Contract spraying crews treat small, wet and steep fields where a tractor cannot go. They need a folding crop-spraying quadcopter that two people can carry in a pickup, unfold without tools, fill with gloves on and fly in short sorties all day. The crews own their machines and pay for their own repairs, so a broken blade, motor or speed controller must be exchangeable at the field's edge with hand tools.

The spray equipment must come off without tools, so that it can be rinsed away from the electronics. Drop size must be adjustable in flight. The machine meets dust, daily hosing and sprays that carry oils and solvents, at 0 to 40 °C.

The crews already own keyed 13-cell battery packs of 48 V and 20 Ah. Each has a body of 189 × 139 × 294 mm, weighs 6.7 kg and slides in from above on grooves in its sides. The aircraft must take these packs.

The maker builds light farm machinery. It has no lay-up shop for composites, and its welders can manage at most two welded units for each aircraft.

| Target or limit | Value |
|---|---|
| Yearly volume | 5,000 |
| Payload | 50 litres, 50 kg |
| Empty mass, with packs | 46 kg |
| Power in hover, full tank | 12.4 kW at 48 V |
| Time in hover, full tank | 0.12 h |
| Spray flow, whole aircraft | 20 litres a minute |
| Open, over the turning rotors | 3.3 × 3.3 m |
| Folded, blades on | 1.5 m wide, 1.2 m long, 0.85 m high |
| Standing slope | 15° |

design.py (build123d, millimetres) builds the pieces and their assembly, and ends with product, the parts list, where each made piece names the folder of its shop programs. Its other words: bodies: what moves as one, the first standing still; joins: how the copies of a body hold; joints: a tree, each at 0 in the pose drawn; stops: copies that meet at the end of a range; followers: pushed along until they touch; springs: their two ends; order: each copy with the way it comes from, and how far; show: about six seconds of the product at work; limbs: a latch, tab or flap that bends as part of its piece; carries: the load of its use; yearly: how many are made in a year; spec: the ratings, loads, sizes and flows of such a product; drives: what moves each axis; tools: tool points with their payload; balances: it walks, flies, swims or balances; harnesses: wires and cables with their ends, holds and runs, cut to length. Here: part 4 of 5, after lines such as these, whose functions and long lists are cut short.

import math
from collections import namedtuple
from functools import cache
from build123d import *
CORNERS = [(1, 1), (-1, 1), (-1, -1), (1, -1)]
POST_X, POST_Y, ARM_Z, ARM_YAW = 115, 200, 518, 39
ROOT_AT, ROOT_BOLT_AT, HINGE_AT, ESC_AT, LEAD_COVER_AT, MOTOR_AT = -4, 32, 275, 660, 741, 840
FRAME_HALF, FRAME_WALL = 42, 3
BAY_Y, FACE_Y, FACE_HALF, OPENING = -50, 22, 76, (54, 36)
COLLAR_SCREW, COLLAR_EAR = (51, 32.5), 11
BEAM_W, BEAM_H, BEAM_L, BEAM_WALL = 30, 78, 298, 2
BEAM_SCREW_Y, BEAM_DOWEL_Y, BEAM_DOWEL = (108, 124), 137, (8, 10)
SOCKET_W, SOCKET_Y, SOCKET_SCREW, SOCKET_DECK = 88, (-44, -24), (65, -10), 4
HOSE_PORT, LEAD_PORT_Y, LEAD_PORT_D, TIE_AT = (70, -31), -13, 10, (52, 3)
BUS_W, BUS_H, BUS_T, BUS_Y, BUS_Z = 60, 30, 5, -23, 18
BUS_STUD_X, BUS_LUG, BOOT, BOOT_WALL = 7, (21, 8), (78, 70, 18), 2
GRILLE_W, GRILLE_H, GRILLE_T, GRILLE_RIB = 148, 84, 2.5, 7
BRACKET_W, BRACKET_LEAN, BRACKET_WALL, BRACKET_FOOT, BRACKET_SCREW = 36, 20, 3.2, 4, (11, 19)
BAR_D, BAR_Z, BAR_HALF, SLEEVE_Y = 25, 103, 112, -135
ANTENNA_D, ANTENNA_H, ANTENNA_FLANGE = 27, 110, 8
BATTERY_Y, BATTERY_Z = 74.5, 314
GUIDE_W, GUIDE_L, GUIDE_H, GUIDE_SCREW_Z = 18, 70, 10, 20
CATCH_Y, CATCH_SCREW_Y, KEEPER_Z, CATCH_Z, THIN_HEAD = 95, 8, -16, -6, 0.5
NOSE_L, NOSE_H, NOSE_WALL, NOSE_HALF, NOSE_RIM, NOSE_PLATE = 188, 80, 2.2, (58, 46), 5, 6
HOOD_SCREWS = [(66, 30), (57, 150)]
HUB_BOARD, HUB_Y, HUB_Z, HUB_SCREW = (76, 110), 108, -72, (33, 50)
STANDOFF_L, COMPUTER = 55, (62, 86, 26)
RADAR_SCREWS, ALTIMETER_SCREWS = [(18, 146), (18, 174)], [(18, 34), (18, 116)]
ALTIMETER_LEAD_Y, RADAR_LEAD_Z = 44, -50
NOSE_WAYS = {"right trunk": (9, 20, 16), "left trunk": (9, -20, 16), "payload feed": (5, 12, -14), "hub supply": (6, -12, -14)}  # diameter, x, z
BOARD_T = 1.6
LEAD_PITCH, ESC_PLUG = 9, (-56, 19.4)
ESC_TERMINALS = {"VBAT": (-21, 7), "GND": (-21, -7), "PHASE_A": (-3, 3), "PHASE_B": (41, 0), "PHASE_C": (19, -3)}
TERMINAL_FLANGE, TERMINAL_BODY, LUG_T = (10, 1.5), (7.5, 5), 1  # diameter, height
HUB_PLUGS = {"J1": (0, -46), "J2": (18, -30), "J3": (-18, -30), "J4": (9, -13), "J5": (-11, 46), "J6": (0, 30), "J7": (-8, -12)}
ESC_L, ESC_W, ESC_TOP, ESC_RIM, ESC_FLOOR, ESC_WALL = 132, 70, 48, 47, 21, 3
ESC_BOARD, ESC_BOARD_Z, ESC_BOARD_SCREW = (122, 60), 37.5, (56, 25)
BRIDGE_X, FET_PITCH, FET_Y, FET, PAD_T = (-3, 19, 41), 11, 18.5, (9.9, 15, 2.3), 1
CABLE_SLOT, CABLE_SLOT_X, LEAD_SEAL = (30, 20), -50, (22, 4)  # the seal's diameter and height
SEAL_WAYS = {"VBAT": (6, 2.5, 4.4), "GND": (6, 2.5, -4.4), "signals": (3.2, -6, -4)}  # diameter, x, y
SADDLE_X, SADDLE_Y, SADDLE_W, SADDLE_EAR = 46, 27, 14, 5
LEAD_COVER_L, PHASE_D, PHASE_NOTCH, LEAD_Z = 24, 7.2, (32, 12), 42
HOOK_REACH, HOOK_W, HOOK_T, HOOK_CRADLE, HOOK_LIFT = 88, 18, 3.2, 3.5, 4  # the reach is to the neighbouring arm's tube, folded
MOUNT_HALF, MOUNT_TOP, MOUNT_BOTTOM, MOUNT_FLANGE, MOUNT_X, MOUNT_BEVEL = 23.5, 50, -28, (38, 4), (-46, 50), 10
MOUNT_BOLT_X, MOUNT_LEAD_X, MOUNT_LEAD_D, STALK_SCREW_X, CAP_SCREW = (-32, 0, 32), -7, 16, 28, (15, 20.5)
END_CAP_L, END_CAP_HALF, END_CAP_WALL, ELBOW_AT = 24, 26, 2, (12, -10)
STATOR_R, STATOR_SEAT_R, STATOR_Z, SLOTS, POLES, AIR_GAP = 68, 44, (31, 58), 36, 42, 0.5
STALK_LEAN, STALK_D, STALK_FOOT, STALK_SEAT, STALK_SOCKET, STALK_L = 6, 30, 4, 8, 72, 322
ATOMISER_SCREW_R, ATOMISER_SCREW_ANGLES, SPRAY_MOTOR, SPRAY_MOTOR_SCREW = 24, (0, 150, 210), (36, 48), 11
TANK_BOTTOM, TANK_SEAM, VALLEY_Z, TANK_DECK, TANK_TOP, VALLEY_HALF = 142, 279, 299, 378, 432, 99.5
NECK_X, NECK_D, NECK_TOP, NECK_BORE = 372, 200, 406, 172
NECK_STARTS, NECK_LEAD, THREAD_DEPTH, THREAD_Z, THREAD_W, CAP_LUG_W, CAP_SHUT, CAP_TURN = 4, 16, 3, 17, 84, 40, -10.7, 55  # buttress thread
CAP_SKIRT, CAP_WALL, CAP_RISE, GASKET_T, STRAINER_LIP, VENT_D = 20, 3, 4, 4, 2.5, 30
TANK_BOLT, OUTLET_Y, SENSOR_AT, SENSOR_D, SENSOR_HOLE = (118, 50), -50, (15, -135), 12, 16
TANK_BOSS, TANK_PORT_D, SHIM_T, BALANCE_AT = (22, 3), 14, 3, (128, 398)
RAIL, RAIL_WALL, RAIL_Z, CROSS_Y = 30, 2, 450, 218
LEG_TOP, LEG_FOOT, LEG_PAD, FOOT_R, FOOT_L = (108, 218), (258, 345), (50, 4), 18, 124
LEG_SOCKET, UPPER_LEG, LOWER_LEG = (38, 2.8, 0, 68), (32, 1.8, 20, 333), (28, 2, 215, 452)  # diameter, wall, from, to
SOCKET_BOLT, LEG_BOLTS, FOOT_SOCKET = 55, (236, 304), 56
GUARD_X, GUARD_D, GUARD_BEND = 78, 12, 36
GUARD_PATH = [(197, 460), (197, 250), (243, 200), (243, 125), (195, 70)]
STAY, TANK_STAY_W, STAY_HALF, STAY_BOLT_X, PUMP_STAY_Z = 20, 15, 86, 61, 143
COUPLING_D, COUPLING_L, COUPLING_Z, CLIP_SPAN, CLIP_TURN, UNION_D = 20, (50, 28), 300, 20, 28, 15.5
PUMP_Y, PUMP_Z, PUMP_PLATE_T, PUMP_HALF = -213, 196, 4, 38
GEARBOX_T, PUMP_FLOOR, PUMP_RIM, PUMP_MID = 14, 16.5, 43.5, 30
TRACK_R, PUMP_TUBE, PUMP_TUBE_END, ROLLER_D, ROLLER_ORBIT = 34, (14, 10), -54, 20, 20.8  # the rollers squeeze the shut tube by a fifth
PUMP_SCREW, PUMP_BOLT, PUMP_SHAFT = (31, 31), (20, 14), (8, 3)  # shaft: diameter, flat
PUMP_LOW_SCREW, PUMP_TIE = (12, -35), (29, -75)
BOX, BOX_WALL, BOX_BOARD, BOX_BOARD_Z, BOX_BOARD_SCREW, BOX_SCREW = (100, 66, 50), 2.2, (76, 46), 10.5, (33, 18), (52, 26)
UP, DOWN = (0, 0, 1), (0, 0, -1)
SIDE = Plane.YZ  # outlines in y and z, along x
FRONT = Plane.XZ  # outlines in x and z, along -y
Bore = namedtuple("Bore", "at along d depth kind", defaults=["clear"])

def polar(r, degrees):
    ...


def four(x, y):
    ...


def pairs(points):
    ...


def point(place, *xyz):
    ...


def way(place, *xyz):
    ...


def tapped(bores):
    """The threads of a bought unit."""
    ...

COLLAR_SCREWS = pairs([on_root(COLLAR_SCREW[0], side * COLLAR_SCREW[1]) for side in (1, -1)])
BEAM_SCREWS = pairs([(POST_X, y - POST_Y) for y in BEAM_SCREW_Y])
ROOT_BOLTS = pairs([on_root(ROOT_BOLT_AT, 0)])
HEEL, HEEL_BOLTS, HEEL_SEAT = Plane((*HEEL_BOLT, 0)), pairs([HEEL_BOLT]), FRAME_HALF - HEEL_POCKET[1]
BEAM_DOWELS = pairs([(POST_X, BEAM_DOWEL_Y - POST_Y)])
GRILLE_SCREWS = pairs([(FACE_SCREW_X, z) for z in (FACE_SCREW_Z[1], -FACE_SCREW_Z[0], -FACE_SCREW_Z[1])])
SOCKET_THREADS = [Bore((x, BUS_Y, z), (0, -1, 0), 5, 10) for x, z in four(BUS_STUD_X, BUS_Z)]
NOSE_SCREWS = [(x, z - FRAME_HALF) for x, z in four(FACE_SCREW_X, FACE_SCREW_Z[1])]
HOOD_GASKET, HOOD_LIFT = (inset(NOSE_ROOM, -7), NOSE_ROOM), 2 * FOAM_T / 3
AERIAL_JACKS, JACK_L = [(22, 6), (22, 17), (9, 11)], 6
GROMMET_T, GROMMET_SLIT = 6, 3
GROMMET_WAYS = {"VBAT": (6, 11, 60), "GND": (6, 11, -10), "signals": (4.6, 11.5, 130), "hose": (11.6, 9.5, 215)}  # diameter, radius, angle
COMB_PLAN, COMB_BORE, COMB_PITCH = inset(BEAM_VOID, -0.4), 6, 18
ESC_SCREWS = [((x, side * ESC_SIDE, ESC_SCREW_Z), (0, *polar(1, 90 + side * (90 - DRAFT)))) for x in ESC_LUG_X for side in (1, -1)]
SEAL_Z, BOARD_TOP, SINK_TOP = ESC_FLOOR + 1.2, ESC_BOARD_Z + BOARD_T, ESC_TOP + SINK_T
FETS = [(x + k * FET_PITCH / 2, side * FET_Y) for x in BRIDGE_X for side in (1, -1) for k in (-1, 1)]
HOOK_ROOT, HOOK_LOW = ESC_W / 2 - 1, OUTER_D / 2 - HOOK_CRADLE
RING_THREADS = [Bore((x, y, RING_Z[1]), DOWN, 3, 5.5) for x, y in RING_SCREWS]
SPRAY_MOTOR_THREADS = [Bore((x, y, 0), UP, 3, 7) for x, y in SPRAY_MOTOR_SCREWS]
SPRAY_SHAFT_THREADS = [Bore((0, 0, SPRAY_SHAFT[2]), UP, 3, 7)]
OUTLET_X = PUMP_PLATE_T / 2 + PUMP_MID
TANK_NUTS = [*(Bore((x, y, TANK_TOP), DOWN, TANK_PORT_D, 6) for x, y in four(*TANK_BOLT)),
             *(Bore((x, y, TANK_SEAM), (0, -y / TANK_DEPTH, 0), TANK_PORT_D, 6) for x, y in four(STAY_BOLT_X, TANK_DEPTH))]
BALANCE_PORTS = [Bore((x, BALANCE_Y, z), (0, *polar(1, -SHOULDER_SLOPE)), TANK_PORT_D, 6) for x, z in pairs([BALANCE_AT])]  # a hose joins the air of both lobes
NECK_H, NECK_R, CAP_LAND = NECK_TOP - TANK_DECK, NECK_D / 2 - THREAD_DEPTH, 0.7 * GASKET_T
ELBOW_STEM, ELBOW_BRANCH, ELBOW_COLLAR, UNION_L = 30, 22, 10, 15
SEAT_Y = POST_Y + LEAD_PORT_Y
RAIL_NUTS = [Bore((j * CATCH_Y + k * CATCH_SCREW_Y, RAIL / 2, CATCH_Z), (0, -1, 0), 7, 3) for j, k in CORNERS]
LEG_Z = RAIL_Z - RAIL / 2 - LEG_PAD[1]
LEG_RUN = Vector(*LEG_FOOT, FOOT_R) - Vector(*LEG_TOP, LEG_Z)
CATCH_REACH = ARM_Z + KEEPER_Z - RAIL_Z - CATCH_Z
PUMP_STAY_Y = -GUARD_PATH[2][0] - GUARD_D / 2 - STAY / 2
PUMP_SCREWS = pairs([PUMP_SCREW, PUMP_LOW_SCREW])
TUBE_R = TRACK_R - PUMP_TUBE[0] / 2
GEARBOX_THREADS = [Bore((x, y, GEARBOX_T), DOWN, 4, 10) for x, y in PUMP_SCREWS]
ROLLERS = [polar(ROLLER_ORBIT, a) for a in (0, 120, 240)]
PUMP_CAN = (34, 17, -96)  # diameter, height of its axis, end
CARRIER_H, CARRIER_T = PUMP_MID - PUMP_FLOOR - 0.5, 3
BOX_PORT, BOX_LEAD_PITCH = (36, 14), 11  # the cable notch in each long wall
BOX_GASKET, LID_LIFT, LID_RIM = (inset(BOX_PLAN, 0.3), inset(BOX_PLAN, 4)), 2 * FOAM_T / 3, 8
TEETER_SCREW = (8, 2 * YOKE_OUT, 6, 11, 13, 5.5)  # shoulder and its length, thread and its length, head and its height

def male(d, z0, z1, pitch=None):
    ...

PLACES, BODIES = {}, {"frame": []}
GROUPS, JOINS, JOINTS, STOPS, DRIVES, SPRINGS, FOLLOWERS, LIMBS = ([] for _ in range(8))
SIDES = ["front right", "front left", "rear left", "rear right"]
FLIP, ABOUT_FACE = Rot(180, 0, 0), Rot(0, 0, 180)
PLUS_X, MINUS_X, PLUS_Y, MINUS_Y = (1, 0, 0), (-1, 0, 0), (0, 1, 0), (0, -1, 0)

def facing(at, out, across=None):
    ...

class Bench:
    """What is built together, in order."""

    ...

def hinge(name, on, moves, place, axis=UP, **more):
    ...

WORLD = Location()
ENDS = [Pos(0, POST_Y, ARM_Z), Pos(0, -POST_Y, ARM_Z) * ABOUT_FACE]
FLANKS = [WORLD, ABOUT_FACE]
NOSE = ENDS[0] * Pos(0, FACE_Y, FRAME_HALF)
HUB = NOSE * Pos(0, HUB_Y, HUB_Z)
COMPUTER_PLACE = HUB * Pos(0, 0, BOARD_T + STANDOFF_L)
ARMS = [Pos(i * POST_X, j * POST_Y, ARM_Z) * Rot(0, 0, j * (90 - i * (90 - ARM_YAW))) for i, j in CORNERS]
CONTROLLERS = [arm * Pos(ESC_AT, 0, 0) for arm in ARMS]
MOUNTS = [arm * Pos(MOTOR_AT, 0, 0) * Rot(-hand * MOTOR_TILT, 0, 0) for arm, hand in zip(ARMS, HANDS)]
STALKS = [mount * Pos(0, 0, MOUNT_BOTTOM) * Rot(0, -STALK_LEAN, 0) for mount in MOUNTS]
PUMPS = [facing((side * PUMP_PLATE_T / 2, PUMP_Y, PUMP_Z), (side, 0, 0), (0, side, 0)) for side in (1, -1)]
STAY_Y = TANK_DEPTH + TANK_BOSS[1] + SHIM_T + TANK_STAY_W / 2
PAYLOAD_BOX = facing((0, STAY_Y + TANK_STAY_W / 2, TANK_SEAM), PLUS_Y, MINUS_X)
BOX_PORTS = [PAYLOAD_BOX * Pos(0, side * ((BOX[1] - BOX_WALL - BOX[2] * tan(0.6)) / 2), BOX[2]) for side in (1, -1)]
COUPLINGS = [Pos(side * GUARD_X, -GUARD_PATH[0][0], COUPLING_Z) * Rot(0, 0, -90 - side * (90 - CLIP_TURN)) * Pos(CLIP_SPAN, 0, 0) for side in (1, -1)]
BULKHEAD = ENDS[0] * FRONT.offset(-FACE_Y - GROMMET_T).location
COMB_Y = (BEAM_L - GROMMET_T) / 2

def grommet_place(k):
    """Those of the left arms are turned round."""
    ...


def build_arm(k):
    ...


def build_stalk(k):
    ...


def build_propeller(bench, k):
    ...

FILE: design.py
def close_arm(bench, k):
    """What goes on once the arm is wired."""
    arm, esc, cap = f"{SIDES[k]} arm", CONTROLLERS[k], MOUNTS[k] * Pos(MOUNT_X[1], 0, 0)
    cover = ARMS[k] * Pos(LEAD_COVER_AT, 0, 0) * FLANKS[CORNERS[k][0] < 0]
    bridge, lid = Bench(f"{SIDES[k]} controller", arm), Bench(f"{SIDES[k]} controller lid", arm)
    board = bridge.fit("Controller board", esc * Pos(0, 0, ESC_BOARD_Z))
    bridge.screws("Power transistor", esc, FETS, BOARD_TOP, join=("solder", board))
    bridge.screws("Terminal", esc, ESC_TERMINALS.values(), BOARD_TOP, join=("solder", board))
    bench.mount(bridge, esc)
    bench.screws("Tapping screw 2.9x9.5", esc, four(*ESC_BOARD_SCREW), BOARD_TOP, body=arm)
    bench.screws("Lug screw", esc, ESC_TERMINALS.values(), BOARD_TOP + TERMINAL_FLANGE[1] + LUG_T, body=arm)
    bench.fit("Phase grommet", esc * Pos((ESC_L - ESC_WALL) / 2 - 0.15, 0, ESC_RIM) * Rot(0, 0, 90), body=arm)
    bench.fit("Tray gasket", esc * Pos(0, 0, ESC_RIM), body=arm, join=("glue", f"Controller tray-{k + 1}"))  # self-adhesive
    sink = lid.fit("Heat sink", esc)
    lid.fit("Lamp lens", esc, join=("glue", sink))
    for y in (FET_Y, -FET_Y):
        lid.fit("Thermal pad", esc * Pos(BRIDGE_X[1], y, BOARD_TOP + FET[2]), DOWN, join=("glue", sink))
    bench.mount(lid, esc)
    for at, along in ESC_SCREWS:
        bench.fit("Sealing screw", esc * facing(at, -Vector(along)), travel=30, body=arm)
    hook, root = bench.fit("Lead cover", cover, body=arm), HOOK_ROOT + 3
    LIMBS.append({"name": f"{SIDES[k]} hook", "of": hook, "box": [(-HOOK_W, root, 0), (HOOK_W, 2 * HOOK_REACH, SINK_TOP)],
                  "at": point(cover, 0, root, SINK_TOP - 3 - HOOK_T / 2), "axis": way(cover, *PLUS_X), "range": [0, HOOK_LIFT]})
    FOLLOWERS.append({"joint": f"{SIDES[k]} hook", "between": [hook, BODIES[f"{SIDES[3 - k]} arm"][0]], "toward": -1})
    bench.fit("Saddle", cover, DOWN, body=arm)
    bench.screws("Tapping screw 3.5x16", cover, [(0, SADDLE_Y), (0, -SADDLE_Y)], -SADDLE_EAR, DOWN, body=arm)
    if CORNERS[k][1] < 0:
        end = Bench(f"{SIDES[k]} end cap", arm)
        shell = end.fit("End cap", cap)
        stem = cap * facing((ELBOW_AT[0], 0, ELBOW_AT[1]), DOWN, MINUS_X)
        bend = end.fit("Hose elbow", stem, [(0, 0, -16), (40, 0, 0)], join=("glue", shell))
        end.fit("Hose union", stem * Pos(0, 0, ELBOW_STEM), travel=30, join=("glue", bend))
        bench.mount(end, cap, PLUS_X)
    else:
        bench.fit("End cap", cap, PLUS_X, body=arm)
    bench.screws("Cap screw M3x10", cap * SIDE.location, four(*CAP_SCREW), 3, body=arm)


def build_pumps():
    bench = Bench("pumps")
    stay = bench.fit("Pump stay", Pos(0, PUMP_STAY_Y, PUMP_STAY_Z))
    bench.fit("Pump plate", PUMPS[0] * Pos(0, 0, -PUMP_PLATE_T), PLUS_Y, join=("weld", stay))
    names = ["right pump", "left pump"]
    for pump, name in zip(PUMPS, names):
        motor = [bench.copy("Pump motor", pump), bench.copy("Pump shaft", pump, name)]
        bench.step(motor, pump)
        DRIVES.append({"joint": hinge(name, "frame", name, Pos(pump.position), PLUS_X), "by": motor, "rated": 0.7, "peak": 2, "speed": 1200 * 6})
    bench.bolts("Cap screw M5x20", "Lock nut M5", PUMPS[0], pairs([PUMP_BOLT]), 4.5, -4.5 - PUMP_PLATE_T)
    for pump, name, side in zip(PUMPS, names, (1, -1)):
        bench.fit("Pump housing", pump)
        hose = bench.fit("Pump tube", pump * Pos(0, 0, PUMP_MID))
        rotor, low = Bench(f"{name} rotor", name), pump * Pos(0, 0, PUMP_MID - CARRIER_H)
        carrier = rotor.fit("Roller carrier", low)
        pins = rotor.screws("Roller pin", low, ROLLERS, 1, join=("press", carrier))
        for n, (x, y) in enumerate(ROLLERS, 1):
            wheel, axle = Bench(f"{name} roller {n}", f"{name} roller {n}"), pump * Pos(x, y, PUMP_MID)
            wheel.fit("Roller bush", axle, join=("press", wheel.fit("Pump roller", axle)))
            rotor.mount(wheel, axle)
            hinge(wheel.name, name, wheel.body, axle)
        rotor.fit("Roller carrier", pump * Pos(0, 0, PUMP_MID + CARRIER_H) * FLIP, DOWN, join=("press", *pins))
        bench.mount(rotor, pump)
        bench.fit("Pump cover", pump)
        bench.screws("Cap screw M4x40", pump, PUMP_SCREWS, PUMP_RIM + 2.5, travel=60)
        for y, branch in ((TUBE_R, PLUS_Y), (-TUBE_R, (side, 1, 0))):
            bench.fit("Pump elbow", facing((side * OUTLET_X, PUMP_Y + y, PUMP_Z + PUMP_TUBE_END - ELBOW_COLLAR), UP, branch), DOWN, 40, join=("press", hose))
    return bench


def build_module():
    bench = Bench("spray module")
    rails = [bench.fit("Carrier rail", flank * Pos(POST_X, 0, RAIL_Z) * Rot(0, 0, -90)) for flank in FLANKS]
    crosses = [bench.fit("Carrier cross tube", flank * Pos(0, CROSS_Y, RAIL_Z), join=("weld", *rails)) for flank in FLANKS]
    guards = [bench.fit("Guard tube", Pos(side * GUARD_X, 0, 0), DOWN, join=("weld", *crosses)) for side in (1, -1)]
    for flank in FLANKS:
        bench.fit("Tank stay", flank * Pos(0, STAY_Y, TANK_SEAM), PLUS_X, 300, join=("weld", *guards))
    legs = []
    for i, j in CORNERS:
        run = Vector(i * LEG_RUN.X, j * LEG_RUN.Y, LEG_RUN.Z)
        legs.append(facing((i * LEG_TOP[0], j * LEG_TOP[1], LEG_Z), run, run.cross(Vector(UP)).cross(run)))
        pad = bench.fit("Leg pad", Pos(legs[-1].position), DOWN, join=("weld", rails[i < 0], crosses[j < 0]))
        bench.fit("Leg socket", legs[-1], join=("weld", pad))
    for rail, place in zip(rails, PLACES["Carrier rail"]):
        for hole in RAIL_NUTS:
            bench.fit("Rail nut", place * facing(hole.at, PLUS_Y), travel=30, join=("crimp", rail))
    vessel = Bench("tank")
    tank = vessel.fit("Tank", WORLD)
    for hole in TANK_NUTS:
        vessel.fit("Tank boss", facing(hole.at, -Vector(hole.along)), travel=30, join=("weld", tank))
    for side in (1, -1):
        vessel.fit("Tank outlet", facing((side * OUTLET_X, OUTLET_Y, TANK_BOTTOM - ELBOW_COLLAR), UP, MINUS_Y), DOWN, join=("weld", tank))
        vessel.fit("Filler neck", Pos(side * NECK_X, 0, TANK_DECK), join=("weld", tank))
    for hole, side in zip(BALANCE_PORTS, (1, -1)):
        vessel.fit("Tank outlet", facing(Vector(hole.at) - Vector(hole.along) * ELBOW_COLLAR, hole.along, (-side, 0, 0)), DOWN, join=("weld", tank))
    seal = vessel.fit("Probe grommet", Pos(*SENSOR_AT, VALLEY_Z), travel=150, join=("press", tank))
    vessel.fit("Level sensor", Pos(*SENSOR_AT, VALLEY_Z), travel=300, join=("press", seal))
    bench.mount(vessel, WORLD, PLUS_X, 800)
    bench.screws("Rail sleeve", WORLD, four(*TANK_BOLT), RAIL_Z + RAIL / 2)
    bench.screws("Button screw M6x40", WORLD, four(*TANK_BOLT), RAIL_Z + RAIL / 2, travel=60)
    for hole in TANK_NUTS[4:]:  # peeled to suit the tank
        bench.fit("Tank shim", facing(hole.at, -Vector(hole.along), DOWN) * Pos(0, 0, TANK_BOSS[1]), PLUS_X, 40)
    bench.screws("Button screw M6x30", FRONT.location, pairs([(STAY_BOLT_X, TANK_SEAM)]), STAY_Y + TANK_STAY_W / 2, travel=60)
    bench.fit("Payload box", PAYLOAD_BOX)
    bench.screws("Button screw M6x35", PAYLOAD_BOX, pairs([(STAY_BOLT_X, 0)]), 4, travel=100)
    bench.fit("Payload board", PAYLOAD_BOX * Pos(0, 0, BOX_BOARD_Z))
    bench.screws("Tapping screw 2.9x9.5", PAYLOAD_BOX, four(*BOX_BOARD_SCREW), BOX_BOARD_Z + BOARD_T, travel=60)
    for piece, port in zip(("Entry grommet", "Exit grommet"), BOX_PORTS):
        bench.fit(piece, port)
    bench.mount(build_pumps(), WORLD, DOWN, 250)
    bench.bolts("Cap screw M4x40", "Lock nut M4", FRONT.location, pairs([(GUARD_X, PUMP_STAY_Z)]), STAY / 2 - PUMP_STAY_Y, -STAY / 2 - PUMP_STAY_Y - GUARD_D)
    for leg in legs:
        across = leg * SIDE.location
        bench.fit("Upper leg", leg)
        bench.bolts("Button screw M5x45", "Lock nut M5", across, [(0, SOCKET_BOLT)], LEG_SOCKET[0] / 2, -LEG_SOCKET[0] / 2)
        shin = bench.fit("Lower leg", leg, travel=150)
        bench.bolts("Button screw M5x40", "Lock nut M5", across, [(0, z) for z in LEG_BOLTS], UPPER_LEG[0] / 2, -UPPER_LEG[0] / 2)
        up = way(leg, *DOWN)
        bench.fit("Foot", facing(point(leg, 0, 0, LEG_RUN.length), up, up.cross(Vector(0, -up.Y, 0)).cross(up)), DOWN, join=("press", shin))
    for x, y in pairs([(POST_X, -SEAT_Y)]):
        bench.fit("Platform seat", Pos(x, y, RAIL_Z + RAIL / 2), join=("press", rails[x < 0]))
    for place, guard in zip(COUPLINGS, guards):
        bench.fit("Coupling clip", place, PLUS_X, 30, join=("clamp", guard))
    return bench


def fit_caps(bench):
    for side, name in ((1, "right cap"), (-1, "left cap")):
        neck = Pos(side * NECK_X, 0, NECK_TOP)
        bench.fit("Strainer", neck * Pos(0, 0, -STRAINER_LIP))
        cap, vent = Bench(name, name), neck * Pos(0, 0, CAP_LAND + CAP_RISE + CAP_WALL) * Rot(0, 0, 90 - 90 * side)
        lid = cap.fit("Tank cap", neck * Pos(0, 0, CAP_LAND))
        cap.fit("Cap gasket", neck * Pos(0, 0, CAP_LAND - GASKET_T), DOWN, join=("press", lid))
        plug = cap.fit("Vent plug", vent, join=("press", lid))
        cap.fit("Vent valve", vent, DOWN, join=("snap", plug))
        bench.mount(cap, neck, [(0, 0, NECK_LEAD * CAP_TURN / 360), (0, 0, 60)], lead=NECK_LEAD, at=neck.position)
        JOINTS.append({"name": name, "type": "screw", "on": "frame", "moves": name, "at": neck.position, "axis": UP, "pitch": NECK_LEAD, "range": [0, CAP_TURN], "comes_out": True})
        STOPS.append({"joint": name, "at": 0, "between": [lid, f"Filler neck-{1 + (side < 0)}"]})


def fix_tongues(bench, place, shell):
    """The dowels carry the frame's bending; the screws hold the tongues down."""
    for x, y in BEAM_DOWELS:
        pin = place * Pos(x, y, FRAME_HALF - BEAM_DOWEL[1])
        bench.fit("Beam dowel", pin, travel=30, join=("press", shell, f"Side beam-{1 + (pin.position.X < 0)}"))
    bench.screws("Button screw M5x10", place, BEAM_SCREWS, FRAME_HALF)


def hold_leads(bench, k):
    """Leads and hoses are drawn through the open tubes and beams first; what grips them goes in afterwards, while the crossbeams lie open."""
    i, j = CORNERS[k]
    bench.fit("Inner grommet", grommet_place(k), [(0, 0, -12 * i), (0, 80, 0)], join=("press", f"Inner tube-{k + 1}"))
    mouth = Pos(i * POST_X, j * COMB_Y, ARM_Z) * FLANKS[i < 0] * FRONT.offset(-GROMMET_T / 2).location
    bench.fit("Cable comb", mouth, [(0, 0, -8 * i * j), (0, 100, 0)], join=("press", f"Side beam-{1 + (i < 0)}"))
    bench.fit("Lead seal", CONTROLLERS[k] * Pos(CABLE_SLOT_X, 0, SEAL_Z), travel=40, body=f"{SIDES[k]} arm", join=("press", f"Controller tray-{k + 1}"))


def build_aircraft():
    bench = Bench("aircraft")
    beams = [flank * Pos(POST_X, 0, ARM_Z) for flank in FLANKS]
    floors = [bench.fit("Crossbeam shell", end * Rot(0, 180, 0), DOWN) for end in ENDS]
    keepers = []
    for beam, name in zip(beams, ("right beam", "left beam")):
        flank = Bench(name)
        flank.fit("Side beam", beam)
        for j in (1, -1):
            guide, keeper = beam * facing((-BEAM_W / 2, j * BATTERY_Y, 0), MINUS_X, MINUS_Y), beam * facing((BEAM_W / 2, j * CATCH_Y, KEEPER_Z), PLUS_X, PLUS_Y)
            flank.fit("Battery guide", guide)
            flank.screws("Button screw M4x8", guide, [(0, GUIDE_SCREW_Z), (0, -GUIDE_SCREW_Z)], 3)
            keepers.append((flank.fit("Latch keeper", keeper), keeper))
            flank.screws("Button screw M5x8", keeper, pairs([(CATCH_SCREW_Y, 0)]), 1.5)
        bench.mount(flank, beam)
    for end, shell in zip(ENDS, floors):
        fix_tongues(bench, end * Rot(0, 180, 0), shell)
    for k in range(4):
        bench.mount(build_arm(k), WORLD)
    for k in range(4):
        hold_leads(bench, k)
    for end in ENDS:
        fix_tongues(bench, end, bench.fit("Crossbeam shell", end))
        bench.bolts("Cap screw M6x80", "Lock nut M6", end, HEEL_BOLTS, HEEL_SEAT, -HEEL_SEAT)
        bench.bolts("Cap screw M5x30", "Lock nut M5", end, COLLAR_SCREWS, COLLAR_EAR, -COLLAR_EAR)
        bench.bolts("Cap screw M6x95", "Lock nut M6", end, ROOT_BOLTS, FRAME_HALF, -FRAME_HALF)
        bench.fit("Battery socket", end)
        bench.screws("Button screw M4x12", end, pairs([SOCKET_SCREW]), FRAME_HALF + SOCKET_DECK)
        for z in (BUS_Z, -BUS_Z):
            bus = end * facing((0, BUS_Y, z), PLUS_Y, MINUS_X)
            bench.fit("Bus plate", bus)
            bench.screws("Button screw M5x12", bus, pairs([(BUS_STUD_X, 0)]), BUS_T, travel=70)
            bench.screws("Lug screw", bus, four(*BUS_LUG), BUS_T + LUG_T, travel=70)
    for end, plate in zip(ENDS, (1, 3)):
        bench.fit("Bus boot", end * facing((0, SOCKET_Y[1], 0), PLUS_Y, MINUS_X), join=("snap", f"Bus plate-{plate}", f"Bus plate-{plate + 1}"))
    for side, name in ((1, "right handle"), (-1, "left handle")):
        handle, feet = Bench(name), [end * Pos(side * j * POST_X, 0, FRAME_HALF) for end, j in zip(ENDS, (1, -1))]
        bar = handle.fit("Handle bar", facing((side * POST_X, 0, ARM_Z + FRAME_HALF + BAR_Z), PLUS_Y))
        for foot in feet:
            handle.fit("Handle bracket", foot, PLUS_Y, join=("glue", bar))
        bench.mount(handle, WORLD)
    for i, j in CORNERS:
        post = Pos(i * POST_X, j * POST_Y, ARM_Z + FRAME_HALF + BRACKET_FOOT)
        bench.fit("Antenna post", post)
        bench.screws("Cap screw M4x20", post, four(*BRACKET_SCREW), ANTENNA_FLANGE)
    bench.fit("Nose tray", NOSE, PLUS_Y)
    bench.screws("Cap screw M5x12", NOSE * FRONT.location, NOSE_SCREWS, -NOSE_PLATE, DOWN)
    bench.fit("Radar", NOSE, PLUS_Y)
    bench.fit("Height radar", NOSE, DOWN)
    bench.screws("Cap screw M4x10", NOSE, pairs(RADAR_SCREWS + ALTIMETER_SCREWS), -NOSE_H - 5, DOWN)
    bench.fit("Nose grommet", BULKHEAD, [(0, 0, -10), (0, 100, 0)], join=("press", "Nose tray-1"))
    bench.fit("Hub board", HUB)
    bench.screws("Standoff", HUB, four(*HUB_SCREW), BOARD_T, travel=100)
    for k, (_, j) in enumerate(CORNERS):
        under, arm = MOUNTS[k] * Pos(0, 0, MOUNT_BOTTOM), f"{SIDES[k]} arm"
        if j > 0:
            bench.fit("Stub antenna", under, DOWN, body=arm)
        else:
            bench.mount(build_stalk(k), under, DOWN)
        bench.screws("Cap screw M5x10", under, pairs([(STALK_SCREW_X, 0)]), -STALK_FOOT, DOWN, body=arm)
    for x, y in pairs([(POST_X, SEAT_Y)]):
        bench.fit("Platform seat", Pos(x, y, ARM_Z - FRAME_HALF) * FLIP, join=("press", floors[0]))
    bench.mount(build_module(), WORLD, DOWN, 400)
    for n, place in enumerate(COUPLINGS, 1):
        bench.step([bench.copy("Coupling socket", place), bench.copy("Coupling plug", place)], place, PLUS_X, 30)
        JOINS.append([f"Coupling clip-{n}", f"Coupling socket-{n}", "clamp"])
    for name, keeper in keepers:
        latch = keeper * Pos(0, -CATCH_REACH, THIN_HEAD)
        bench.fit("Payload latch", latch, [(0, 3.2, 0), (0, 0, 40)], join=("clamp", name))
        bench.screws("Button screw M5x12", latch, pairs([(CATCH_SCREW_Y, 0)]), 1.5)
    bench.fit("Flight computer", COMPUTER_PLACE)
    bench.screws("Cap screw M3x8", COMPUTER_PLACE, four(*HUB_SCREW), 3)
    bench.fit("Hood gasket", NOSE, join=("glue", "Nose tray-1"))  # self-adhesive
    bench.fit("Hood", NOSE * Pos(0, 0, HOOD_LIFT))
    bench.screws("Cap screw M3x10", NOSE, pairs(HOOD_SCREWS), 3 + HOOD_LIFT)
    grille = ENDS[1] * facing((0, FACE_Y, 0), PLUS_Y, MINUS_X)
    bench.fit("Tail grille", grille)
    bench.screws("Button screw M5x10", grille, GRILLE_SCREWS, GRILLE_T)
    bench.fit("Payload gasket", PAYLOAD_BOX * Pos(0, 0, BOX[2]), join=("glue", "Payload box-1"))  # self-adhesive
    bench.fit("Payload lid", PAYLOAD_BOX * Pos(0, 0, BOX[2] + LID_LIFT))
    bench.screws("Tapping screw 2.9x9.5", PAYLOAD_BOX, four(*BOX_SCREW), BOX[2] + LID_LIFT + BOX_WALL)
    for k in range(4):
        close_arm(bench, k)
        build_propeller(bench, k)
    fit_caps(bench)
    for flank, name in zip(FLANKS, ("front battery", "rear battery")):
        pack = flank * Pos(0, BATTERY_Y, BATTERY_Z)
        bench.step([bench.copy("Battery", pack, name), bench.copy("Battery head", pack, name)], pack, UP, 400)
        JOINTS.append({"name": name, "type": "slide", "on": "frame", "moves": name, "at": point(pack, 0, 0, ARM_Z - BATTERY_Z), "axis": UP, "range": [0, 200], "comes_out": True})
    return GROUPS + bench.steps


ORDER = build_aircraft()


# ---------------------------------------------------------------- wiring and hoses
# 48 V, 2 x 250 A: both packs, each with its own switch and fuse, in parallel on the bus plates of their sockets. The front socket feeds the hub by a 15 A fuse.
# 12 V, 3 A: from the hub's converter, for flight computer and radars. Controllers and payload hub make their own 12, 5 and 3.3 V.
# Rotor motors: the controller on each arm (AWG8 from the bus plates; 123 A rated, 204 A peak, trip at 240 A), by three AWG6 leads on lugs; no brake, no encoder.
# Their commands: a CAN line for each side, terminated in its two controllers, and a PWM line for each as back-up, in screened cables of the trunks.
# Packs and radars share a third CAN bus, and the payload has a fourth.
# Atomiser motors: their own drivers, on 5 A fuses and speed lines of the hub, by the trunks.
# Pump motors: their own drivers, on 4 A fuses and speed lines of the payload hub (6.3 A from the hub), by the pump leads. Level probe: the same hub's analogue input.
# Antennas: the flight computer, by coax in the trunks. There is no stop button: the pilot disarms by radio, and the packs' switches cut the supply.

HARNESSES = []
HOVER_AMPS, PHASE_AMPS, RATED_AMPS, HOSE_D = 62, 87, 123, 12
THREADED, BOLTED = f"@{SIDES[-1]} arm", "Lug screw-16"


def harness(name, after, ends, runs, holds=None, **conductors):
    HARNESSES.append({"name": name, "after": after, "ends": ends, "holds": holds or {}, "runs": runs, **conductors})


def end(copy, by, place, at, out, **more):
    return {"on": copy, "by": by, "at": point(place, *at), "out": way(place, *out), **more}


def braided(*via):
    return {"via": via, "cover": "braid"}


def in_corner(k, x, y, z):
    """A point in the crossbeam at arm k: x outward, y toward the aircraft's end."""
    return Vector(CORNERS[k][0] * x, CORNERS[k][1] * (POST_Y + y), ARM_Z + z)


def lug(place, at, out, axis):
    """A ring lug under the nearest lug screw."""
    screws = PLACES["Lug screw"]
    screw = f"Lug screw-{1 + min(range(len(screws)), key=lambda n: (screws[n].position - point(place, *at)).length)}"
    return end(screw, "ring M5", place, at, out, row=way(place, *axis), after=screw)


def bus_lug(k, z):
    i, j = CORNERS[k]
    return lug(WORLD, in_corner(k, BUS_LUG[0], BUS_Y + BUS_T, z), (i, 0, 0), (0, j, 0))


def bridge_lug(k, net, out):
    return lug(CONTROLLERS[k], (*ESC_TERMINALS[net], BOARD_TOP + TERMINAL_FLANGE[1]), out, UP)


def four_way(a, b, supply, size, amps, signals=("CANH", "CANL")):
    cores = [(supply, f"{size} red", amps), ("GND", f"{size} black", amps), (signals[0], "AWG22 yellow", 0.05), (signals[1], "AWG22 green", 0.05)]
    return [[net, f"{a}.{pin}", f"{b}.{pin}", *wire] for pin, (net, *wire) in enumerate(cores, 1)]


def grommet(k, lead):
    _, r, angle = GROMMET_WAYS[lead]
    return {"by": f"Inner grommet-{k + 1}", "at": point(grommet_place(k), *polar(r, angle), GROMMET_T / 2), "along": way(ARMS[k], *PLUS_X), "after": f"Inner grommet-{k + 1}"}


def seal(k, lead):
    _, x, y = SEAL_WAYS[lead]
    return {"by": f"Lead seal-{k + 1}", "at": point(CONTROLLERS[k], CABLE_SLOT_X + x, y, SEAL_Z + LEAD_SEAL[1] / 2), "along": UP, "after": f"Lead seal-{k + 1}"}


def comb(k, row):
    return {"by": f"Cable comb-{k + 1}", "at": in_corner(k, POST_X, COMB_Y - POST_Y, row * COMB_PITCH), "along": MINUS_Y, "after": f"Cable comb-{k + 1}"}


def bulkhead(lead):
    return {"by": "Nose grommet-1", "at": point(BULKHEAD, *NOSE_WAYS[lead][1:], GROMMET_T / 2), "along": MINUS_Y, "after": "Nose grommet-1"}


def on_hub(plug, **more):
    return {"board": "Hub board-1", "ref": plug, "after": "Hub board-1", **more}


def through_fold(k, lead):
    """A lead's lane along the arm."""
    y, z = polar(*GROMMET_WAYS[lead][1:])
    return [point(ARMS[k], x, CORNERS[k][0] * y, z) for x in (60, 170, HINGE_AT, 420, 520)]


def wire_supply(k):
    z = BUS_Z - BUS_LUG[1]
    ends = {"plus": bus_lug(k, z), "minus": bus_lug(k, -z), "bridge plus": bridge_lug(k, "VBAT", MINUS_X), "bridge minus": bridge_lug(k, "GND", MINUS_X)}
    runs, holds = [], {}
    for pole, net, height in (("plus", "VBAT", 9), ("minus", "GND", -5)):
        holds.update({f"{pole} root": grommet(k, net), f"{pole} seal": seal(k, net)})
        runs.append([pole, 95, in_corner(k, 70, -20, height), f"{pole} root", 676, *through_fold(k, net), f"{pole} seal", 31, f"bridge {pole}"])
    harness(f"{SIDES[k]} supply", THREADED, ends, runs, holds,
            wires=[["VBAT", "plus.1", "bridge plus.1", "AWG8 red silicone", HOVER_AMPS], ["GND", "minus.1", "bridge minus.1", "AWG8 black silicone", HOVER_AMPS]])


def wire_bus():
    """A pair of links lies in each side beam, so that one pack can feed all four rotors."""
    z = BUS_Z + BUS_LUG[1]
    for name, front, rear in (("right", 0, 3), ("left", 1, 2)):
        for net, colour, row in (("VBAT", "red", 1), ("GND", "black", -1)):
            harness(f"{name} {colour} link", THREADED, {"front": bus_lug(front, row * z), "rear": bus_lug(rear, row * z)},
                    [["front", 110, "front comb", 2 * COMB_Y + 2, "rear comb", 110, "rear"]], {"front comb": comb(front, row), "rear comb": comb(rear, row)},
                    wires=[[net, "front.1", "rear.1", f"AWG8 {colour} silicone", HOVER_AMPS]])
    ends = {"socket": end("Battery socket-1", "lead", ENDS[0], (-SOCKET_W / 2, sum(SOCKET_Y) / 2, -BUS_Z), MINUS_X), "hub": on_hub("J1")}
    harness("hub supply", "Battery socket-1", ends, [braided("socket", 110, in_corner(1, 66, -14, -BUS_Z), "nose", 75, "hub")], {"nose": bulkhead("hub supply")},
            wires=[["VBAT", "socket.1", "hub.2", "AWG14 red silicone", 11.5], ["GND", "socket.2", "hub.1", "AWG14 black silicone", 11.5]])


def wire_trunk(name, side, plug, front, rear):
    """One side's controllers, atomiser and antennas. It is slack in each arm by what the fold takes."""
    spray, joint = f"SPRAY_{name.upper()}", {"by": "Micro-Fit 2x2", "at": point(STALKS[rear], 0, 0, -25), "body": f"{SIDES[rear]} arm"}
    speed = f"SPEED_{name.upper()}", f"TACHO_{name.upper()}"
    ends = {"hub": on_hub(plug), "stub": end(f"Stub antenna-{front + 1}", "SMA", MOUNTS[front], (MOUNT_LEAD_X, 0, MOUNT_BOTTOM), UP),
            "atomiser": {**joint, "out": way(STALKS[rear], *UP), "mates": f"{name} atomiser lead.plug"}}
    holds = {"nose": bulkhead(f"{name} trunk"), "corner": {"at": in_corner(front, 80, -8, 14), "along": (side, -0.5, -0.5)},
             "tie": {"tie": "Crossbeam shell-3", "at": in_corner(front, *TIE_AT, FRAME_HALF - FRAME_WALL - 4.8), "along": (side, 0, 0), "after": "Crossbeam shell-3"}}
    runs = [braided("hub", 100, in_corner(front, 20, 85, 14), "nose"), braided("nose", 50, "tie"), braided("tie", 39, "corner"),
            braided("corner", 65, "front comb", 2 * COMB_Y + 2, "rear comb")]
    wires, cables = four_way("hub", "atomiser", spray, "AWG20", 3, speed), []
    for k, at, node, first, to_post, to_root in ((front, "front", "corner", 4, 45, 44), (rear, "rear", "rear comb", 8, 60, 67)):
        ends.update({f"{at} bus": {"board": f"Controller board-{k + 1}", "ref": "J2", "out": way(ARMS[k], *MINUS_Y), "after": f"Controller board-{k + 1}"},
                     f"{at} post": end(f"Antenna post-{k + 1}", "SMA", WORLD, in_corner(k, POST_X, LEAD_PORT_Y, FRAME_HALF + BRACKET_FOOT), DOWN)})
        holds.update({f"{at} comb": comb(k, 0), f"{at} root": grommet(k, "signals"), f"{at} seal": seal(k, "signals")})
        runs += [[node, to_post, f"{at} post"], braided(node, to_root, f"{at} root"), [f"{at} root", 672, *through_fold(k, "signals"), f"{at} seal", 27, f"{at} bus"]]
        cores = zip((f"CANH_{name.upper()}>CANH", f"CANL_{name.upper()}>CANL", "GND>RETURN", f"PWM_{at.upper()}_{name.upper()}>PWM"), ("yellow", "green", "black", "white"))
        cables.append({"kind": "2x2x0.14 screened twisted-pair cable", "d": 3.4, "from": "hub", "to": f"{at} bus",
                       "cores": [[net, str(first + pin), str(pin), colour, 0.05] for pin, (net, colour) in enumerate(cores, 1)]})
    runs += [["front root", 897, *through_fold(front, "signals"), point(MOUNTS[front], -190, -11 * side, 0), point(MOUNTS[front], MOUNT_BOLT_X[0], 0, 6), "stub"],
             braided("rear root", 916, *through_fold(rear, "signals"),
                     *(point(MOUNTS[rear], *p) for p in ((-190, -11 * side, 4), (MOUNT_BOLT_X[0], -11 * side, -6), (MOUNT_LEAD_X, -3 * side, -23))), "atomiser")]
    ends["pack"] = end(f"Battery socket-{1 + (side < 0)}", "JST PH 2", ENDS[side < 0], (SOCKET_W / 2, sum(SOCKET_Y) / 2, 0), PLUS_X, row=UP, after=BOLTED)
    runs.append({"via": ["corner", 50, "pack"] if side > 0 else ["rear comb", 85, "pack"], "cover": "twisted"})
    wires += [["CANH_SENSORS", "hub.13", "pack.1", "AWG24 yellow", 0.05], ["CANL_SENSORS", "hub.14", "pack.2", "AWG24 green", 0.05]]
    aerials = dict(zip(("front post", "rear post", "stub"), AERIAL_JACKS))
    for (aerial, (x, z)), length in zip(aerials.items(), (48, 54, 52)):
        ends[f"{aerial} jack"] = end("Flight computer-1", "SMA", COMPUTER_PLACE, (side * x, -COMPUTER[1] / 2 - JACK_L, z), MINUS_Y, after="Flight computer-1", keyed=f"marked {name} {aerial}")
        runs.append([f"{aerial} jack", length, "nose"])
        cables.append({"kind": "coax RG316", "d": 2.5, "from": f"{aerial} jack", "to": aerial})
    harness(f"{name} trunk", THREADED, ends, runs, holds, wires=wires, cables=cables)
    lead = {"plug": {**joint, "out": way(STALKS[rear], *DOWN), "mates": f"{name} trunk.atomiser"}, "motor": end(f"Atomiser motor-{rear - 1}", "lead", STALKS[rear], (0, 0, SPRAY_MOTOR[1] - STALK_L), UP)}
    harness(f"{name} atomiser lead", f"@{SIDES[rear]} atomiser", lead, [braided("plug", 250, "motor")], wires=four_way("plug", "motor", spray, "AWG20", 3, speed))


def wire_motor(k):
    motor = MOUNTS[k] * Pos(0, 0, MOUNT_TOP)
    for n, (phase, length) in enumerate(zip("ABC", (138, 93, 115))):
        y = (1 - n) * LEAD_PITCH
        ends = {"bridge": bridge_lug(k, f"PHASE_{phase}", (*polar(1, 24 * (1 - n)), 0)), "motor": end(f"Stator-{k + 1}", "lead", motor, (-58, y, STATOR_Z[0] - 3.5), DOWN)}
        via = [point(ARMS[k], x, y, LEAD_Z) for x in (ESC_AT + ESC_L / 2, LEAD_COVER_AT + 10)]
        harness(f"{SIDES[k]} phase {phase}", ends["bridge"]["on"], ends, [["bridge", length, *via, "motor"]],
                wires=[[f"PHASE_{phase}", "bridge.1", "motor.1", "AWG6 black silicone", PHASE_AMPS]])


COMPUTER_NETS = ["+12V", "GND", *(f"{line}_{bus}" for bus in ("RIGHT", "LEFT", "SENSORS", "PAYLOAD") for line in ("CANH", "CANL")),
                 *(f"{line}_{side}" for side in ("RIGHT", "LEFT") for line in ("PWM_FRONT", "PWM_REAR", "SPEED", "TACHO"))]


def wire_nose():
    computer = end("Flight computer-1", "Micro-Fit 2x9", COMPUTER_PLACE, (HUB_PLUGS["J5"][0], 36, 0), DOWN, row=PLUS_X)
    cores = [("AWG22 red", 1.3), ("AWG22 black", 1.3), *[("AWG26 yellow", 0.05), ("AWG26 green", 0.05)] * 4, *[("AWG26 white", 0.01)] * 8]
    harness("computer lead", "Standoff-4", {"hub": {"board": "Hub board-1", "ref": "J5"}, "unit": computer}, [["unit", 85, point(HUB, 14, 54, 30), "hub"]],
            wires=[[net, f"hub.{pin}", f"unit.{pin}", *core] for pin, (net, core) in enumerate(zip(COMPUTER_NETS, cores), 1)])
    units = [("radar", "J6", 1, end("Radar-1", "lead", NOSE, (0, NOSE_L, RADAR_LEAD_Z), MINUS_Y), 60, []),
             ("height radar", "J7", 0.35, end("Height radar-1", "lead", NOSE, (0, ALTIMETER_LEAD_Y, -NOSE_H), UP), 100, [point(HUB, -9, -55, 24), point(HUB, -8, -26, 38)])]
    for name, plug, amps, unit, length, via in units:
        harness(f"{name} lead", "Standoff-4", {"hub": {"board": "Hub board-1", "ref": plug, "keyed": f"marked {name}"}, "unit": unit}, [braided("unit", length, *via, "hub")],
                wires=four_way("hub", "unit", "+12V", "AWG22", amps, ("CANH_SENSORS", "CANL_SENSORS")))


def on_guard(side, y, z, along, d):
    return {"tie": f"Guard tube-{1 + (side < 0)}", "at": (side * (GUARD_X - (GUARD_D + d) / 2), y, z), "along": along}


def in_port(port, place):
    """A lead's hole in the payload box's upper or lower grommet."""
    return {"by": ("Entry grommet-1", "Exit grommet-1")[port], "at": point(BOX_PORTS[port], place * BOX_LEAD_PITCH, 0, -BOX_PORT[1] / 2), "along": DOWN}

def wire_payload():
    """The payload parts from the platform at an inline plug."""
    joint = in_corner(0, 58, HOSE_PORT[1] + 4, -110)
    harness("payload feed", THREADED, {"hub": on_hub("J4"), "plug": {"by": "Superseal 4", "at": joint, "out": UP, "mates": "payload lead.plug"}},
            [braided("hub", 115, in_corner(0, 8, 95, 12), "nose", 59, "tie"), braided("tie", 120, in_corner(0, 78, -6, -33), in_corner(0, *HOSE_PORT, -FRAME_HALF), "plug")],
            {"nose": bulkhead("payload feed"), "tie": {"tie": "Crossbeam shell-1", "at": in_corner(0, *TIE_AT, FRAME_WALL + 2.9 - FRAME_HALF), "along": PLUS_X}},
            wires=four_way("hub", "plug", "PAYLOAD", "AWG18", 4.8, ("CANH_PAYLOAD>CANH", "CANL_PAYLOAD>CANL")))
    harness("payload lead", "Flight computer-1", {"plug": {"by": "Superseal 4", "at": joint, "out": DOWN, "mates": "payload feed.plug"}, "box": {"board": "Payload board-1", "ref": "J1", "keyed": "marked aircraft"}},
            [braided("plug", 132, "wall"), ["wall", 42, "box"]], {"wall": in_port(0, 0)}, wires=four_way("plug", "box", "PAYLOAD", "AWG18", 4.8))
    for side, name, plug in ((1, "right", "J2"), (-1, "left", "J3")):
        floor = GUARD_PATH[-1][1]
        ends = {"box": {"board": "Payload board-1", "ref": plug, "keyed": f"marked {name}"},
                "pump": end(f"Pump motor-{1 + (side < 0)}", "lead", PUMPS[side < 0], (0, PUMP_CAN[2] + 8, PUMP_CAN[1] + PUMP_CAN[0] / 2), UP)}
        holds = {"wall": in_port(1, -side), "a": on_guard(side, GUARD_PATH[2][0], 175, DOWN, 6), "b": on_guard(side, 160, floor, MINUS_Y, 6),
                 "c": on_guard(side, 25, floor, MINUS_Y, 6), "d": on_guard(side, -110, floor, MINUS_Y, 6)}
        runs = [["box", 42, "wall"], braided("wall", 106, "a"), braided("a", 160, (side * 69, 215, 92), "b"),
                braided("b", 137, "c", 137, "d"), braided("d", 130, (side * 64, -185, 92), "pump")]
        wires = four_way("box", "pump", f"PUMP_{name.upper()}", "AWG20", 2.4, (f"SPEED_{name.upper()}", f"TACHO_{name.upper()}"))
        if side > 0:
            ends.update(level={"board": "Payload board-1", "ref": "J4"}, probe=end("Level sensor-1", "lead", Pos(*SENSOR_AT, VALLEY_Z), (0, -14, 6), MINUS_Y))
            holds.update(port=in_port(1, 0), plate={"tie": "Pump plate-1", "at": point(PUMPS[0], *PUMP_TIE, 1.9), "along": UP})
            runs += [["level", 46, "port"], braided("port", 112, "a"), braided("d", 135, (30, -170, 80), "plate"),
                     braided("plate", 240, (5, -172, 160), (6, -173, 235), (12, -195, TANK_SEAM), (SENSOR_AT[0], -180, VALLEY_Z + 6), "probe")]
            wires += [[net, f"level.{pin}", f"probe.{pin}", f"AWG24 {colour}", 0.01] for pin, (net, colour) in enumerate((("+5V", "red"), ("LEVEL", "white"), ("GND", "black")), 1)]
        harness(f"{name} pump lead", "Flight computer-1", ends, runs, holds, wires=wires)


def hose(name, after, start, finish, run, holds=None):
    harness(name, after, {"in": start, "out": finish}, [["in", *run, "out"]], holds, cables=[{"kind": f"black PU hose {HOSE_D}x9", "d": HOSE_D, "from": "in", "to": "out"}])


def barb(piece, number, at=(ELBOW_BRANCH, 0, 0), out=PLUS_X):
    return end(f"{piece}-{number}", "fitting", PLACES[piece][number - 1], at, out)


def lay_hoses(name, side, k):
    """The module's hose and the platform's part at the quick coupling."""
    pump, arm, stalk, union = 1 + (side < 0), ARMS[k], STALKS[k], ((0, 0, UNION_L), UP)
    hose(f"{name} suction hose", f"Pump elbow-{2 * pump - 1}", {**barb("Tank outlet", pump), "after": "@pumps"}, barb("Pump elbow", 2 * pump - 1), [93])
    hose(f"{name} pump hose", f"Coupling socket-{pump}", barb("Pump elbow", 2 * pump), barb("Coupling socket", pump, (0, 0, 0), DOWN), [205])
    hose(f"{name} delivery hose", THREADED, {**barb("Coupling plug", pump, (0, 0, sum(COUPLING_L)), UP), "after": f"Coupling plug-{pump}"}, barb("Hose elbow", k - 1),
         [185, in_corner(k, *HOSE_PORT, -FRAME_HALF), "root", 935, *through_fold(k, "hose"), point(arm, MOTOR_AT - 50, 0, -10)], {"root": grommet(k, "hose")})
    hose(f"{name} stalk hose", "Battery-1", barb("Hose union", k + 1, *union), barb("Hose union", k - 1, *union),
         [181, point(stalk, 42, -side * 14, -75), point(stalk, 2, -side * 26, -110), "stalk", 125],
         {"stalk": {"tie": f"Stalk tube-{k - 1}", "at": point(stalk, *polar((STALK_D + HOSE_D) / 2 + 1.5, 180 + 30 * side), -172), "along": way(stalk, -0.12, 0, -1)}})


for number in range(4):
    wire_supply(number)
    wire_motor(number)
wire_bus()
wire_nose()
wire_payload()
wire_trunk("right", 1, "J2", 0, 3)
wire_trunk("left", -1, "J3", 1, 2)
lay_hoses("right", 1, 3)
lay_hoses("left", -1, 2)
hose("balance hose", "Tank outlet-4", barb("Tank outlet", 3), barb("Tank outlet", 4), [2 * (BALANCE_AT[0] - ELBOW_BRANCH) + 1])


# ---------------------------------------------------------------- the product

CAST, TUBE, EXTRUDED, STAINLESS = "aluminium A380", "aluminium 6061-T6", "aluminium 6063-T6", "stainless steel 304"
NYLON, ACETAL, RUBBER = "PA6-GF30", "acetal (POM)", "rubber EPDM"
BLACK_PAINT, BLACK, CARBON, RED, WHITE, GREEN, STEEL = "#1f1f20 paint", "#1c1c1d plastic", "#3a3b40 plastic", "#d22f3a plastic", "#f1efea plastic", "green plastic", "stainless steel"
SEAL_RUBBER, SEAL_FOAM = "rubber NBR", "foam"  # the foam is closed-cell NBR too: sprays carry oils and solvents
POLYESTER, SPRING_STEEL = "PBT-GF30", "stainless spring steel 301"  # PBT keeps its size when wet
PACK = "lithium battery pack 13S 48 V 20 Ah with BMS protection, thermistor, fuse, switch and keyed, latching plug"
MOTOR = "frameless brushless outrunner motor 136x27, 78 rpm/V, 48 V 4 kW"
SPRAY_DRIVE = "brushless atomiser motor 48 V 140 W, 16000 rpm, with driver, IP67"
PUMP_DRIVE = "brushless gear motor 48 V 115 W, 1200 rpm, with driver, IP67"
QUICK_COUPLING = "quick hose coupling for 12x9 hose, valved on both sides, with union nuts"
# Stainless A2-70. Screws that go into tapped metal carry a thread-locking patch.
FASTENERS = {
    "Button screw M3x10": "ISO7380 M3x10",
    "Button screw M3x8": "ISO7380 M3x8",
    "Button screw M4x12": "ISO7380 M4x12",
    "Button screw M4x8": "ISO7380 M4x8",
    "Button screw M5x10": "ISO7380 M5x10",
    "Button screw M5x12": "ISO7380 M5x12",
    "Button screw M5x40": "ISO7380 M5x40",
    "Button screw M5x45": "ISO7380 M5x45",
    "Button screw M5x8": "ISO7380 M5x8",
    "Button screw M6x30": "ISO7380 M6x30",
    "Button screw M6x35": "ISO7380 M6x35",
    "Button screw M6x40": "ISO7380 M6x40",
    "Cap screw M3x10": "ISO4762 M3x10",
    "Cap screw M3x8": "ISO4762 M3x8",
    "Cap screw M4x10": "ISO4762 M4x10",
    "Cap screw M4x20": "ISO4762 M4x20",
    "Cap screw M4x40": "ISO4762 M4x40",
    "Cap screw M5x10": "ISO4762 M5x10",
    "Cap screw M5x12": "ISO4762 M5x12",
    "Cap screw M5x16": "ISO4762 M5x16",
    "Cap screw M5x20": "ISO4762 M5x20",
    "Cap screw M5x30": "ISO4762 M5x30",
    "Cap screw M5x55": "ISO4762 M5x55",
    "Cap screw M6x16": "ISO4762 M6x16",
    "Cap screw M6x80": "ISO4762 M6x80",
    "Cap screw M6x95": "ISO4762 M6x95",
    "Cap screw M8x45": "ISO4762 M8x45",
    "Lock nut M4": "ISO10511 M4",
    "Lock nut M5": "ISO10511 M5",
    "Lock nut M6": "ISO10511 M6",
    "Lock nut M8": "ISO10511 M8",
    "Tapping screw 2.9x9.5": "TAPPING 2.9x9.5",
    "Tapping screw 3.5x16": "TAPPING 3.5x16",
    "Washer M6": "ISO7089 M6",
    "Lug screw": "ISO7380 M5x6",
    "Stop screw": "ISO4026 M8x8",
    "Roller pin": "ISO2338 5x24",
}


def made(folder, material, finish, **more):
    return {"folder": folder, "material": material, "finish": finish, **more}


def bought(name, finish, grams, **more):
    return {"bought": name, "finish": finish, "grams": grams, **more}


PIECES = {
    "Crossbeam shell": made("crossbeam_shell", CAST, BLACK_PAINT),
    "Side beam": made("side_beam", EXTRUDED, BLACK_PAINT),
    "Tail grille": made("tail_grille", NYLON, BLACK),
    "Handle bracket": made("handle_bracket", NYLON, BLACK),
    "Handle bar": made("handle_bar", TUBE, BLACK_PAINT),
    "Battery guide": made("battery_guide", ACETAL, BLACK),
    "Bus plate": made("bus_plate", "copper", "tin"),
    "Bus boot": made("bus_boot", "silicone", "black rubber"),
    "Nose tray": made("nose_tray", CAST, BLACK_PAINT),
    "Hood": made("hood", "ASA", RED),
    "Hood gasket": made("hood_gasket", SEAL_FOAM, "black rubber"),
    "Nose grommet": made("nose_grommet", RUBBER, "black rubber"),
    "Hub board": made("hub_board", "FR4", GREEN),
    "Inner tube": made("inner_tube", TUBE, BLACK_PAINT),
    "Inner grommet": made("inner_grommet", RUBBER, "black rubber"),
    "Cable comb": made("cable_comb", RUBBER, "black rubber"),
    "Outer tube CW": made("outer_tube_cw", TUBE, BLACK_PAINT),
    "Outer tube CCW": made("outer_tube_ccw", TUBE, BLACK_PAINT),
    "Hinge fork": made("hinge_fork", CAST, BLACK_PAINT),
    "Hinge knuckle": made("hinge_knuckle", TUBE, BLACK_PAINT),
    "Latch lever": made("latch_lever", POLYESTER, RED),
    "Latch link": made("latch_link", "stainless steel 420", STEEL, flexible=True),
    "Latch strap": made("latch_strap", POLYESTER, BLACK),
    "Latch trigger": made("latch_trigger", POLYESTER, RED),
    "Lever spring": made("lever_spring", SPRING_STEEL, STEEL, flexible=True),
    "Trigger spring": made("trigger_spring", SPRING_STEEL, STEEL, flexible=True),
    "Controller tray": made("controller_tray", NYLON, BLACK),
    "Heat sink": made("heat_sink", CAST, BLACK_PAINT),
    "Lamp lens": made("lamp_lens", "PC", WHITE),
    "Tray gasket": made("tray_gasket", SEAL_FOAM, "black rubber"),
    "Lead seal": made("lead_seal", "silicone", "black rubber"),
    "Controller board": made("controller_board", "FR4", GREEN),
    "Saddle": made("saddle", NYLON, BLACK),
    "Lead cover": made("lead_cover", NYLON, BLACK),
    "Motor mount": made("motor_mount", TUBE, BLACK_PAINT),
    "End cap": made("end_cap", "ASA", RED),
    "Motor base": made("motor_base", CAST, BLACK_PAINT),
    "Motor bell": made("motor_bell", CAST, BLACK_PAINT),
    "Motor shaft": made("motor_shaft", "alloy steel 42CrMo4", "blackened steel"),
    "Bearing spacer": made("bearing_spacer", TUBE, "aluminium"),
    "Inner spacer": made("inner_spacer", TUBE, "aluminium"),
    "Bearing cover": made("bearing_cover", NYLON, BLACK),
    "Propeller yoke": made("propeller_yoke", TUBE, BLACK_PAINT),
    "Blade clamp": made("blade_clamp", CAST, BLACK_PAINT),
    "Blade CW": made("blade_cw", NYLON, CARBON),
    "Blade CCW": made("blade_ccw", NYLON, CARBON),
    "Blade core CW": made("blade_core_cw", NYLON, CARBON),
    "Blade core CCW": made("blade_core_ccw", NYLON, CARBON),
    "Blade washer": made("blade_washer", "PET", BLACK),
    "Teeter damper": made("teeter_damper", RUBBER, "black rubber"),
    "Stalk bracket": made("stalk_bracket", NYLON, BLACK),
    "Stalk tube": made("stalk_tube", TUBE, BLACK_PAINT),
    "Atomiser housing": made("atomiser_housing", NYLON, BLACK),
    "Feed plate": made("feed_plate", ACETAL, BLACK),
    "Feed gasket": made("feed_gasket", SEAL_RUBBER, "black rubber"),
    "Spray disc": made("spray_disc", ACETAL, BLACK),
    "Tank": made("tank", "HDPE", WHITE),
    "Filler neck": made("filler_neck", "HDPE", WHITE),
    "Tank cap": made("tank_cap", "PP", "#4a4642 plastic"),
    "Vent plug": made("vent_plug", "TPE", RED),
    "Cap gasket": made("cap_gasket", SEAL_FOAM, "black rubber"),
    "Strainer": made("strainer", "PP", WHITE),
    "Carrier rail": made("carrier_rail", TUBE, BLACK_PAINT),
    "Carrier cross tube": made("carrier_cross_tube", TUBE, BLACK_PAINT),
    "Tank stay": made("tank_stay", TUBE, BLACK_PAINT),
    "Pump stay": made("pump_stay", TUBE, BLACK_PAINT),
    "Guard tube": made("guard_tube", "aluminium 6061-T4", BLACK_PAINT),
    "Leg pad": made("leg_pad", "aluminium 5052-H32", BLACK_PAINT),
    "Leg socket": made("leg_socket", TUBE, BLACK_PAINT),
    "Upper leg": made("upper_leg", TUBE, BLACK_PAINT),
    "Lower leg": made("lower_leg", TUBE, BLACK_PAINT),
    "Foot": made("foot", RUBBER, "black rubber"),
    "Platform seat": made("platform_seat", ACETAL, BLACK),
    "Pump plate": made("pump_plate", "aluminium 5052-H32", BLACK_PAINT),
    "Pump housing": made("pump_housing", NYLON, BLACK),
    "Pump cover": made("pump_cover", NYLON, BLACK),
    "Roller carrier": made("roller_carrier", ACETAL, WHITE),
    "Pump roller": made("pump_roller", ACETAL, WHITE),
    "Payload box": made("payload_box", NYLON, BLACK),
    "Payload lid": made("payload_lid", NYLON, BLACK),
    "Payload gasket": made("payload_gasket", SEAL_FOAM, "black rubber"),
    "Payload board": made("payload_board", "FR4", GREEN),
    "Battery": bought(PACK, "#b9b8b2 plastic", 6400),
    "Battery head": bought(PACK, BLACK, 300),
    "Battery socket": bought("keyed, latching blade battery socket 60 V 250 A with data contacts and an auxiliary lead on a 15 A fuse", BLACK, 260, threads=tapped(SOCKET_THREADS)),
    "Antenna post": bought("RTK GNSS and radio link antenna with SMA jack", BLACK, 55),
    "Stub antenna": bought("4G stub antenna with SMA jack", BLACK, 40),
    "Flight computer": bought("flight computer 12 V 15 W with IMU, RTK receiver and radios, IP67", "aluminium", 260),
    "Radar": bought("imaging radar 1.5 to 80 m with forward camera, 12 V 12 W", BLACK, 650),
    "Height radar": bought("terrain radar with downward camera, 12 V 4 W", BLACK, 120),
    "Stator": bought(MOTOR, "copper", 1000),
    "Magnet ring": bought(MOTOR, BLACK_PAINT, 400, threads=tapped(RING_THREADS)),
    "Bearing outer ring": {"bought": "BEARING 6003"},
    "Bearing inner ring": {"bought": "BEARING 6003"},
    "Circlip": bought("circlip DIN 471 17x1", "blackened steel", 1, material="spring steel", flexible=True),
    "Preload spring": bought("wave spring washer 17x23x0.25, 1.6 mm free, 60 N as fitted", STEEL, 1, material=SPRING_STEEL, flexible=True),
    "Power transistor": bought("MOSFET IPTC015N10NM5 100 V 1.5 mohm, top-cooled TOLT", BLACK, 1),
    "Thermal pad": bought("insulating, self-adhesive thermal pad of acrylic rubber, 6 W/mK, 1 mm", "grey rubber", 3, material="rubber"),
    "Terminal": bought("solder-in power terminal M5, 160 A", "tin", 2, material="brass C360", threads=tapped([Bore((0, 0, TERMINAL_FLANGE[1]), DOWN, 5, TERMINAL_FLANGE[1] + TERMINAL_BODY[1])])),
    "Sealing screw": bought("sealing cap screw M3x8 with O-ring under its head", STEEL, 1, material=STAINLESS, threads=[male(3, 0, -8)]),
    "Teeter screw": bought("shoulder screw ISO 7379 8x60 M6", STEEL, 31, material=STAINLESS, threads=[male(6, -TEETER_SCREW[1], -TEETER_SCREW[1] - TEETER_SCREW[3])]),
    "Teeter bush": bought("flanged sintered bronze bush 8x12x8, flange 16x2", "bronze", 4.5, material="sintered bronze"),
    "Blade sleeve": bought("hard-anodised spacer sleeve 8x16x20", "aluminium", 8, material="aluminium 7075-T6"),
    "Blade spring": bought("wave spring washer 26x34x0.4, 3 mm free, 100 N as fitted", STEEL, 1, material=SPRING_STEEL, flexible=True),
    "Blind rivet": bought("blind rivet ISO 15983 4.8x10", STEEL, 2, material=STAINLESS, set=True),
    "Tank boss": bought("blind spin-weld tank boss with moulded-in stainless nut M6", WHITE, 7, material="HDPE", threads=tapped([Bore((0, 0, TANK_BOSS[1]), DOWN, 6, 14)])),
    "Tank shim": bought("peelable laminated shim washer 6.4x20x6", "aluminium", 2, material="aluminium 5052-H32"),
    "Rail sleeve": bought("spacer sleeve 6.2x8x28", STEEL, 4.4, material=STAINLESS),
    "Standoff": bought("hexagon spacer M3x55, male and female", "aluminium", 4, material=TUBE, threads=[male(3, 0, -7), *tapped([Bore((0, 0, STANDOFF_L), DOWN, 3, 8)])]),
    "Atomiser motor": bought(SPRAY_DRIVE, BLACK_PAINT, 170, threads=tapped(SPRAY_MOTOR_THREADS)),
    "Atomiser shaft": bought(SPRAY_DRIVE, STEEL, 7, threads=tapped(SPRAY_SHAFT_THREADS)),
    "Pump motor": bought(PUMP_DRIVE, BLACK_PAINT, 430, threads=tapped(GEARBOX_THREADS)),
    "Pump shaft": bought(PUMP_DRIVE, STEEL, 15),
    "Pump tube": bought("peristaltic pump tube 10x14", "#e6dcc0 plastic", 15, material="TPE", tube=PUMP_TUBE[0]),
    "Hose elbow": bought("stem elbow 10 mm with union nut for 12x9 hose", WHITE, 4, material="PA6"),
    "Tank outlet": bought("spin-weld tank elbow with union nut for 12x9 hose", WHITE, 5, material="HDPE"),
    "Hose union": bought("hose tail with union nut for 12x9 hose, socket 10 mm", BLACK, 3, material="PA6"),
    "Coupling socket": bought(QUICK_COUPLING, BLACK, 18),
    "Coupling plug": bought(QUICK_COUPLING, BLACK, 10),
    "Coupling clip": bought("twin pipe clip 12 and 20 mm", BLACK, 3, material="PA6", flexible=True),
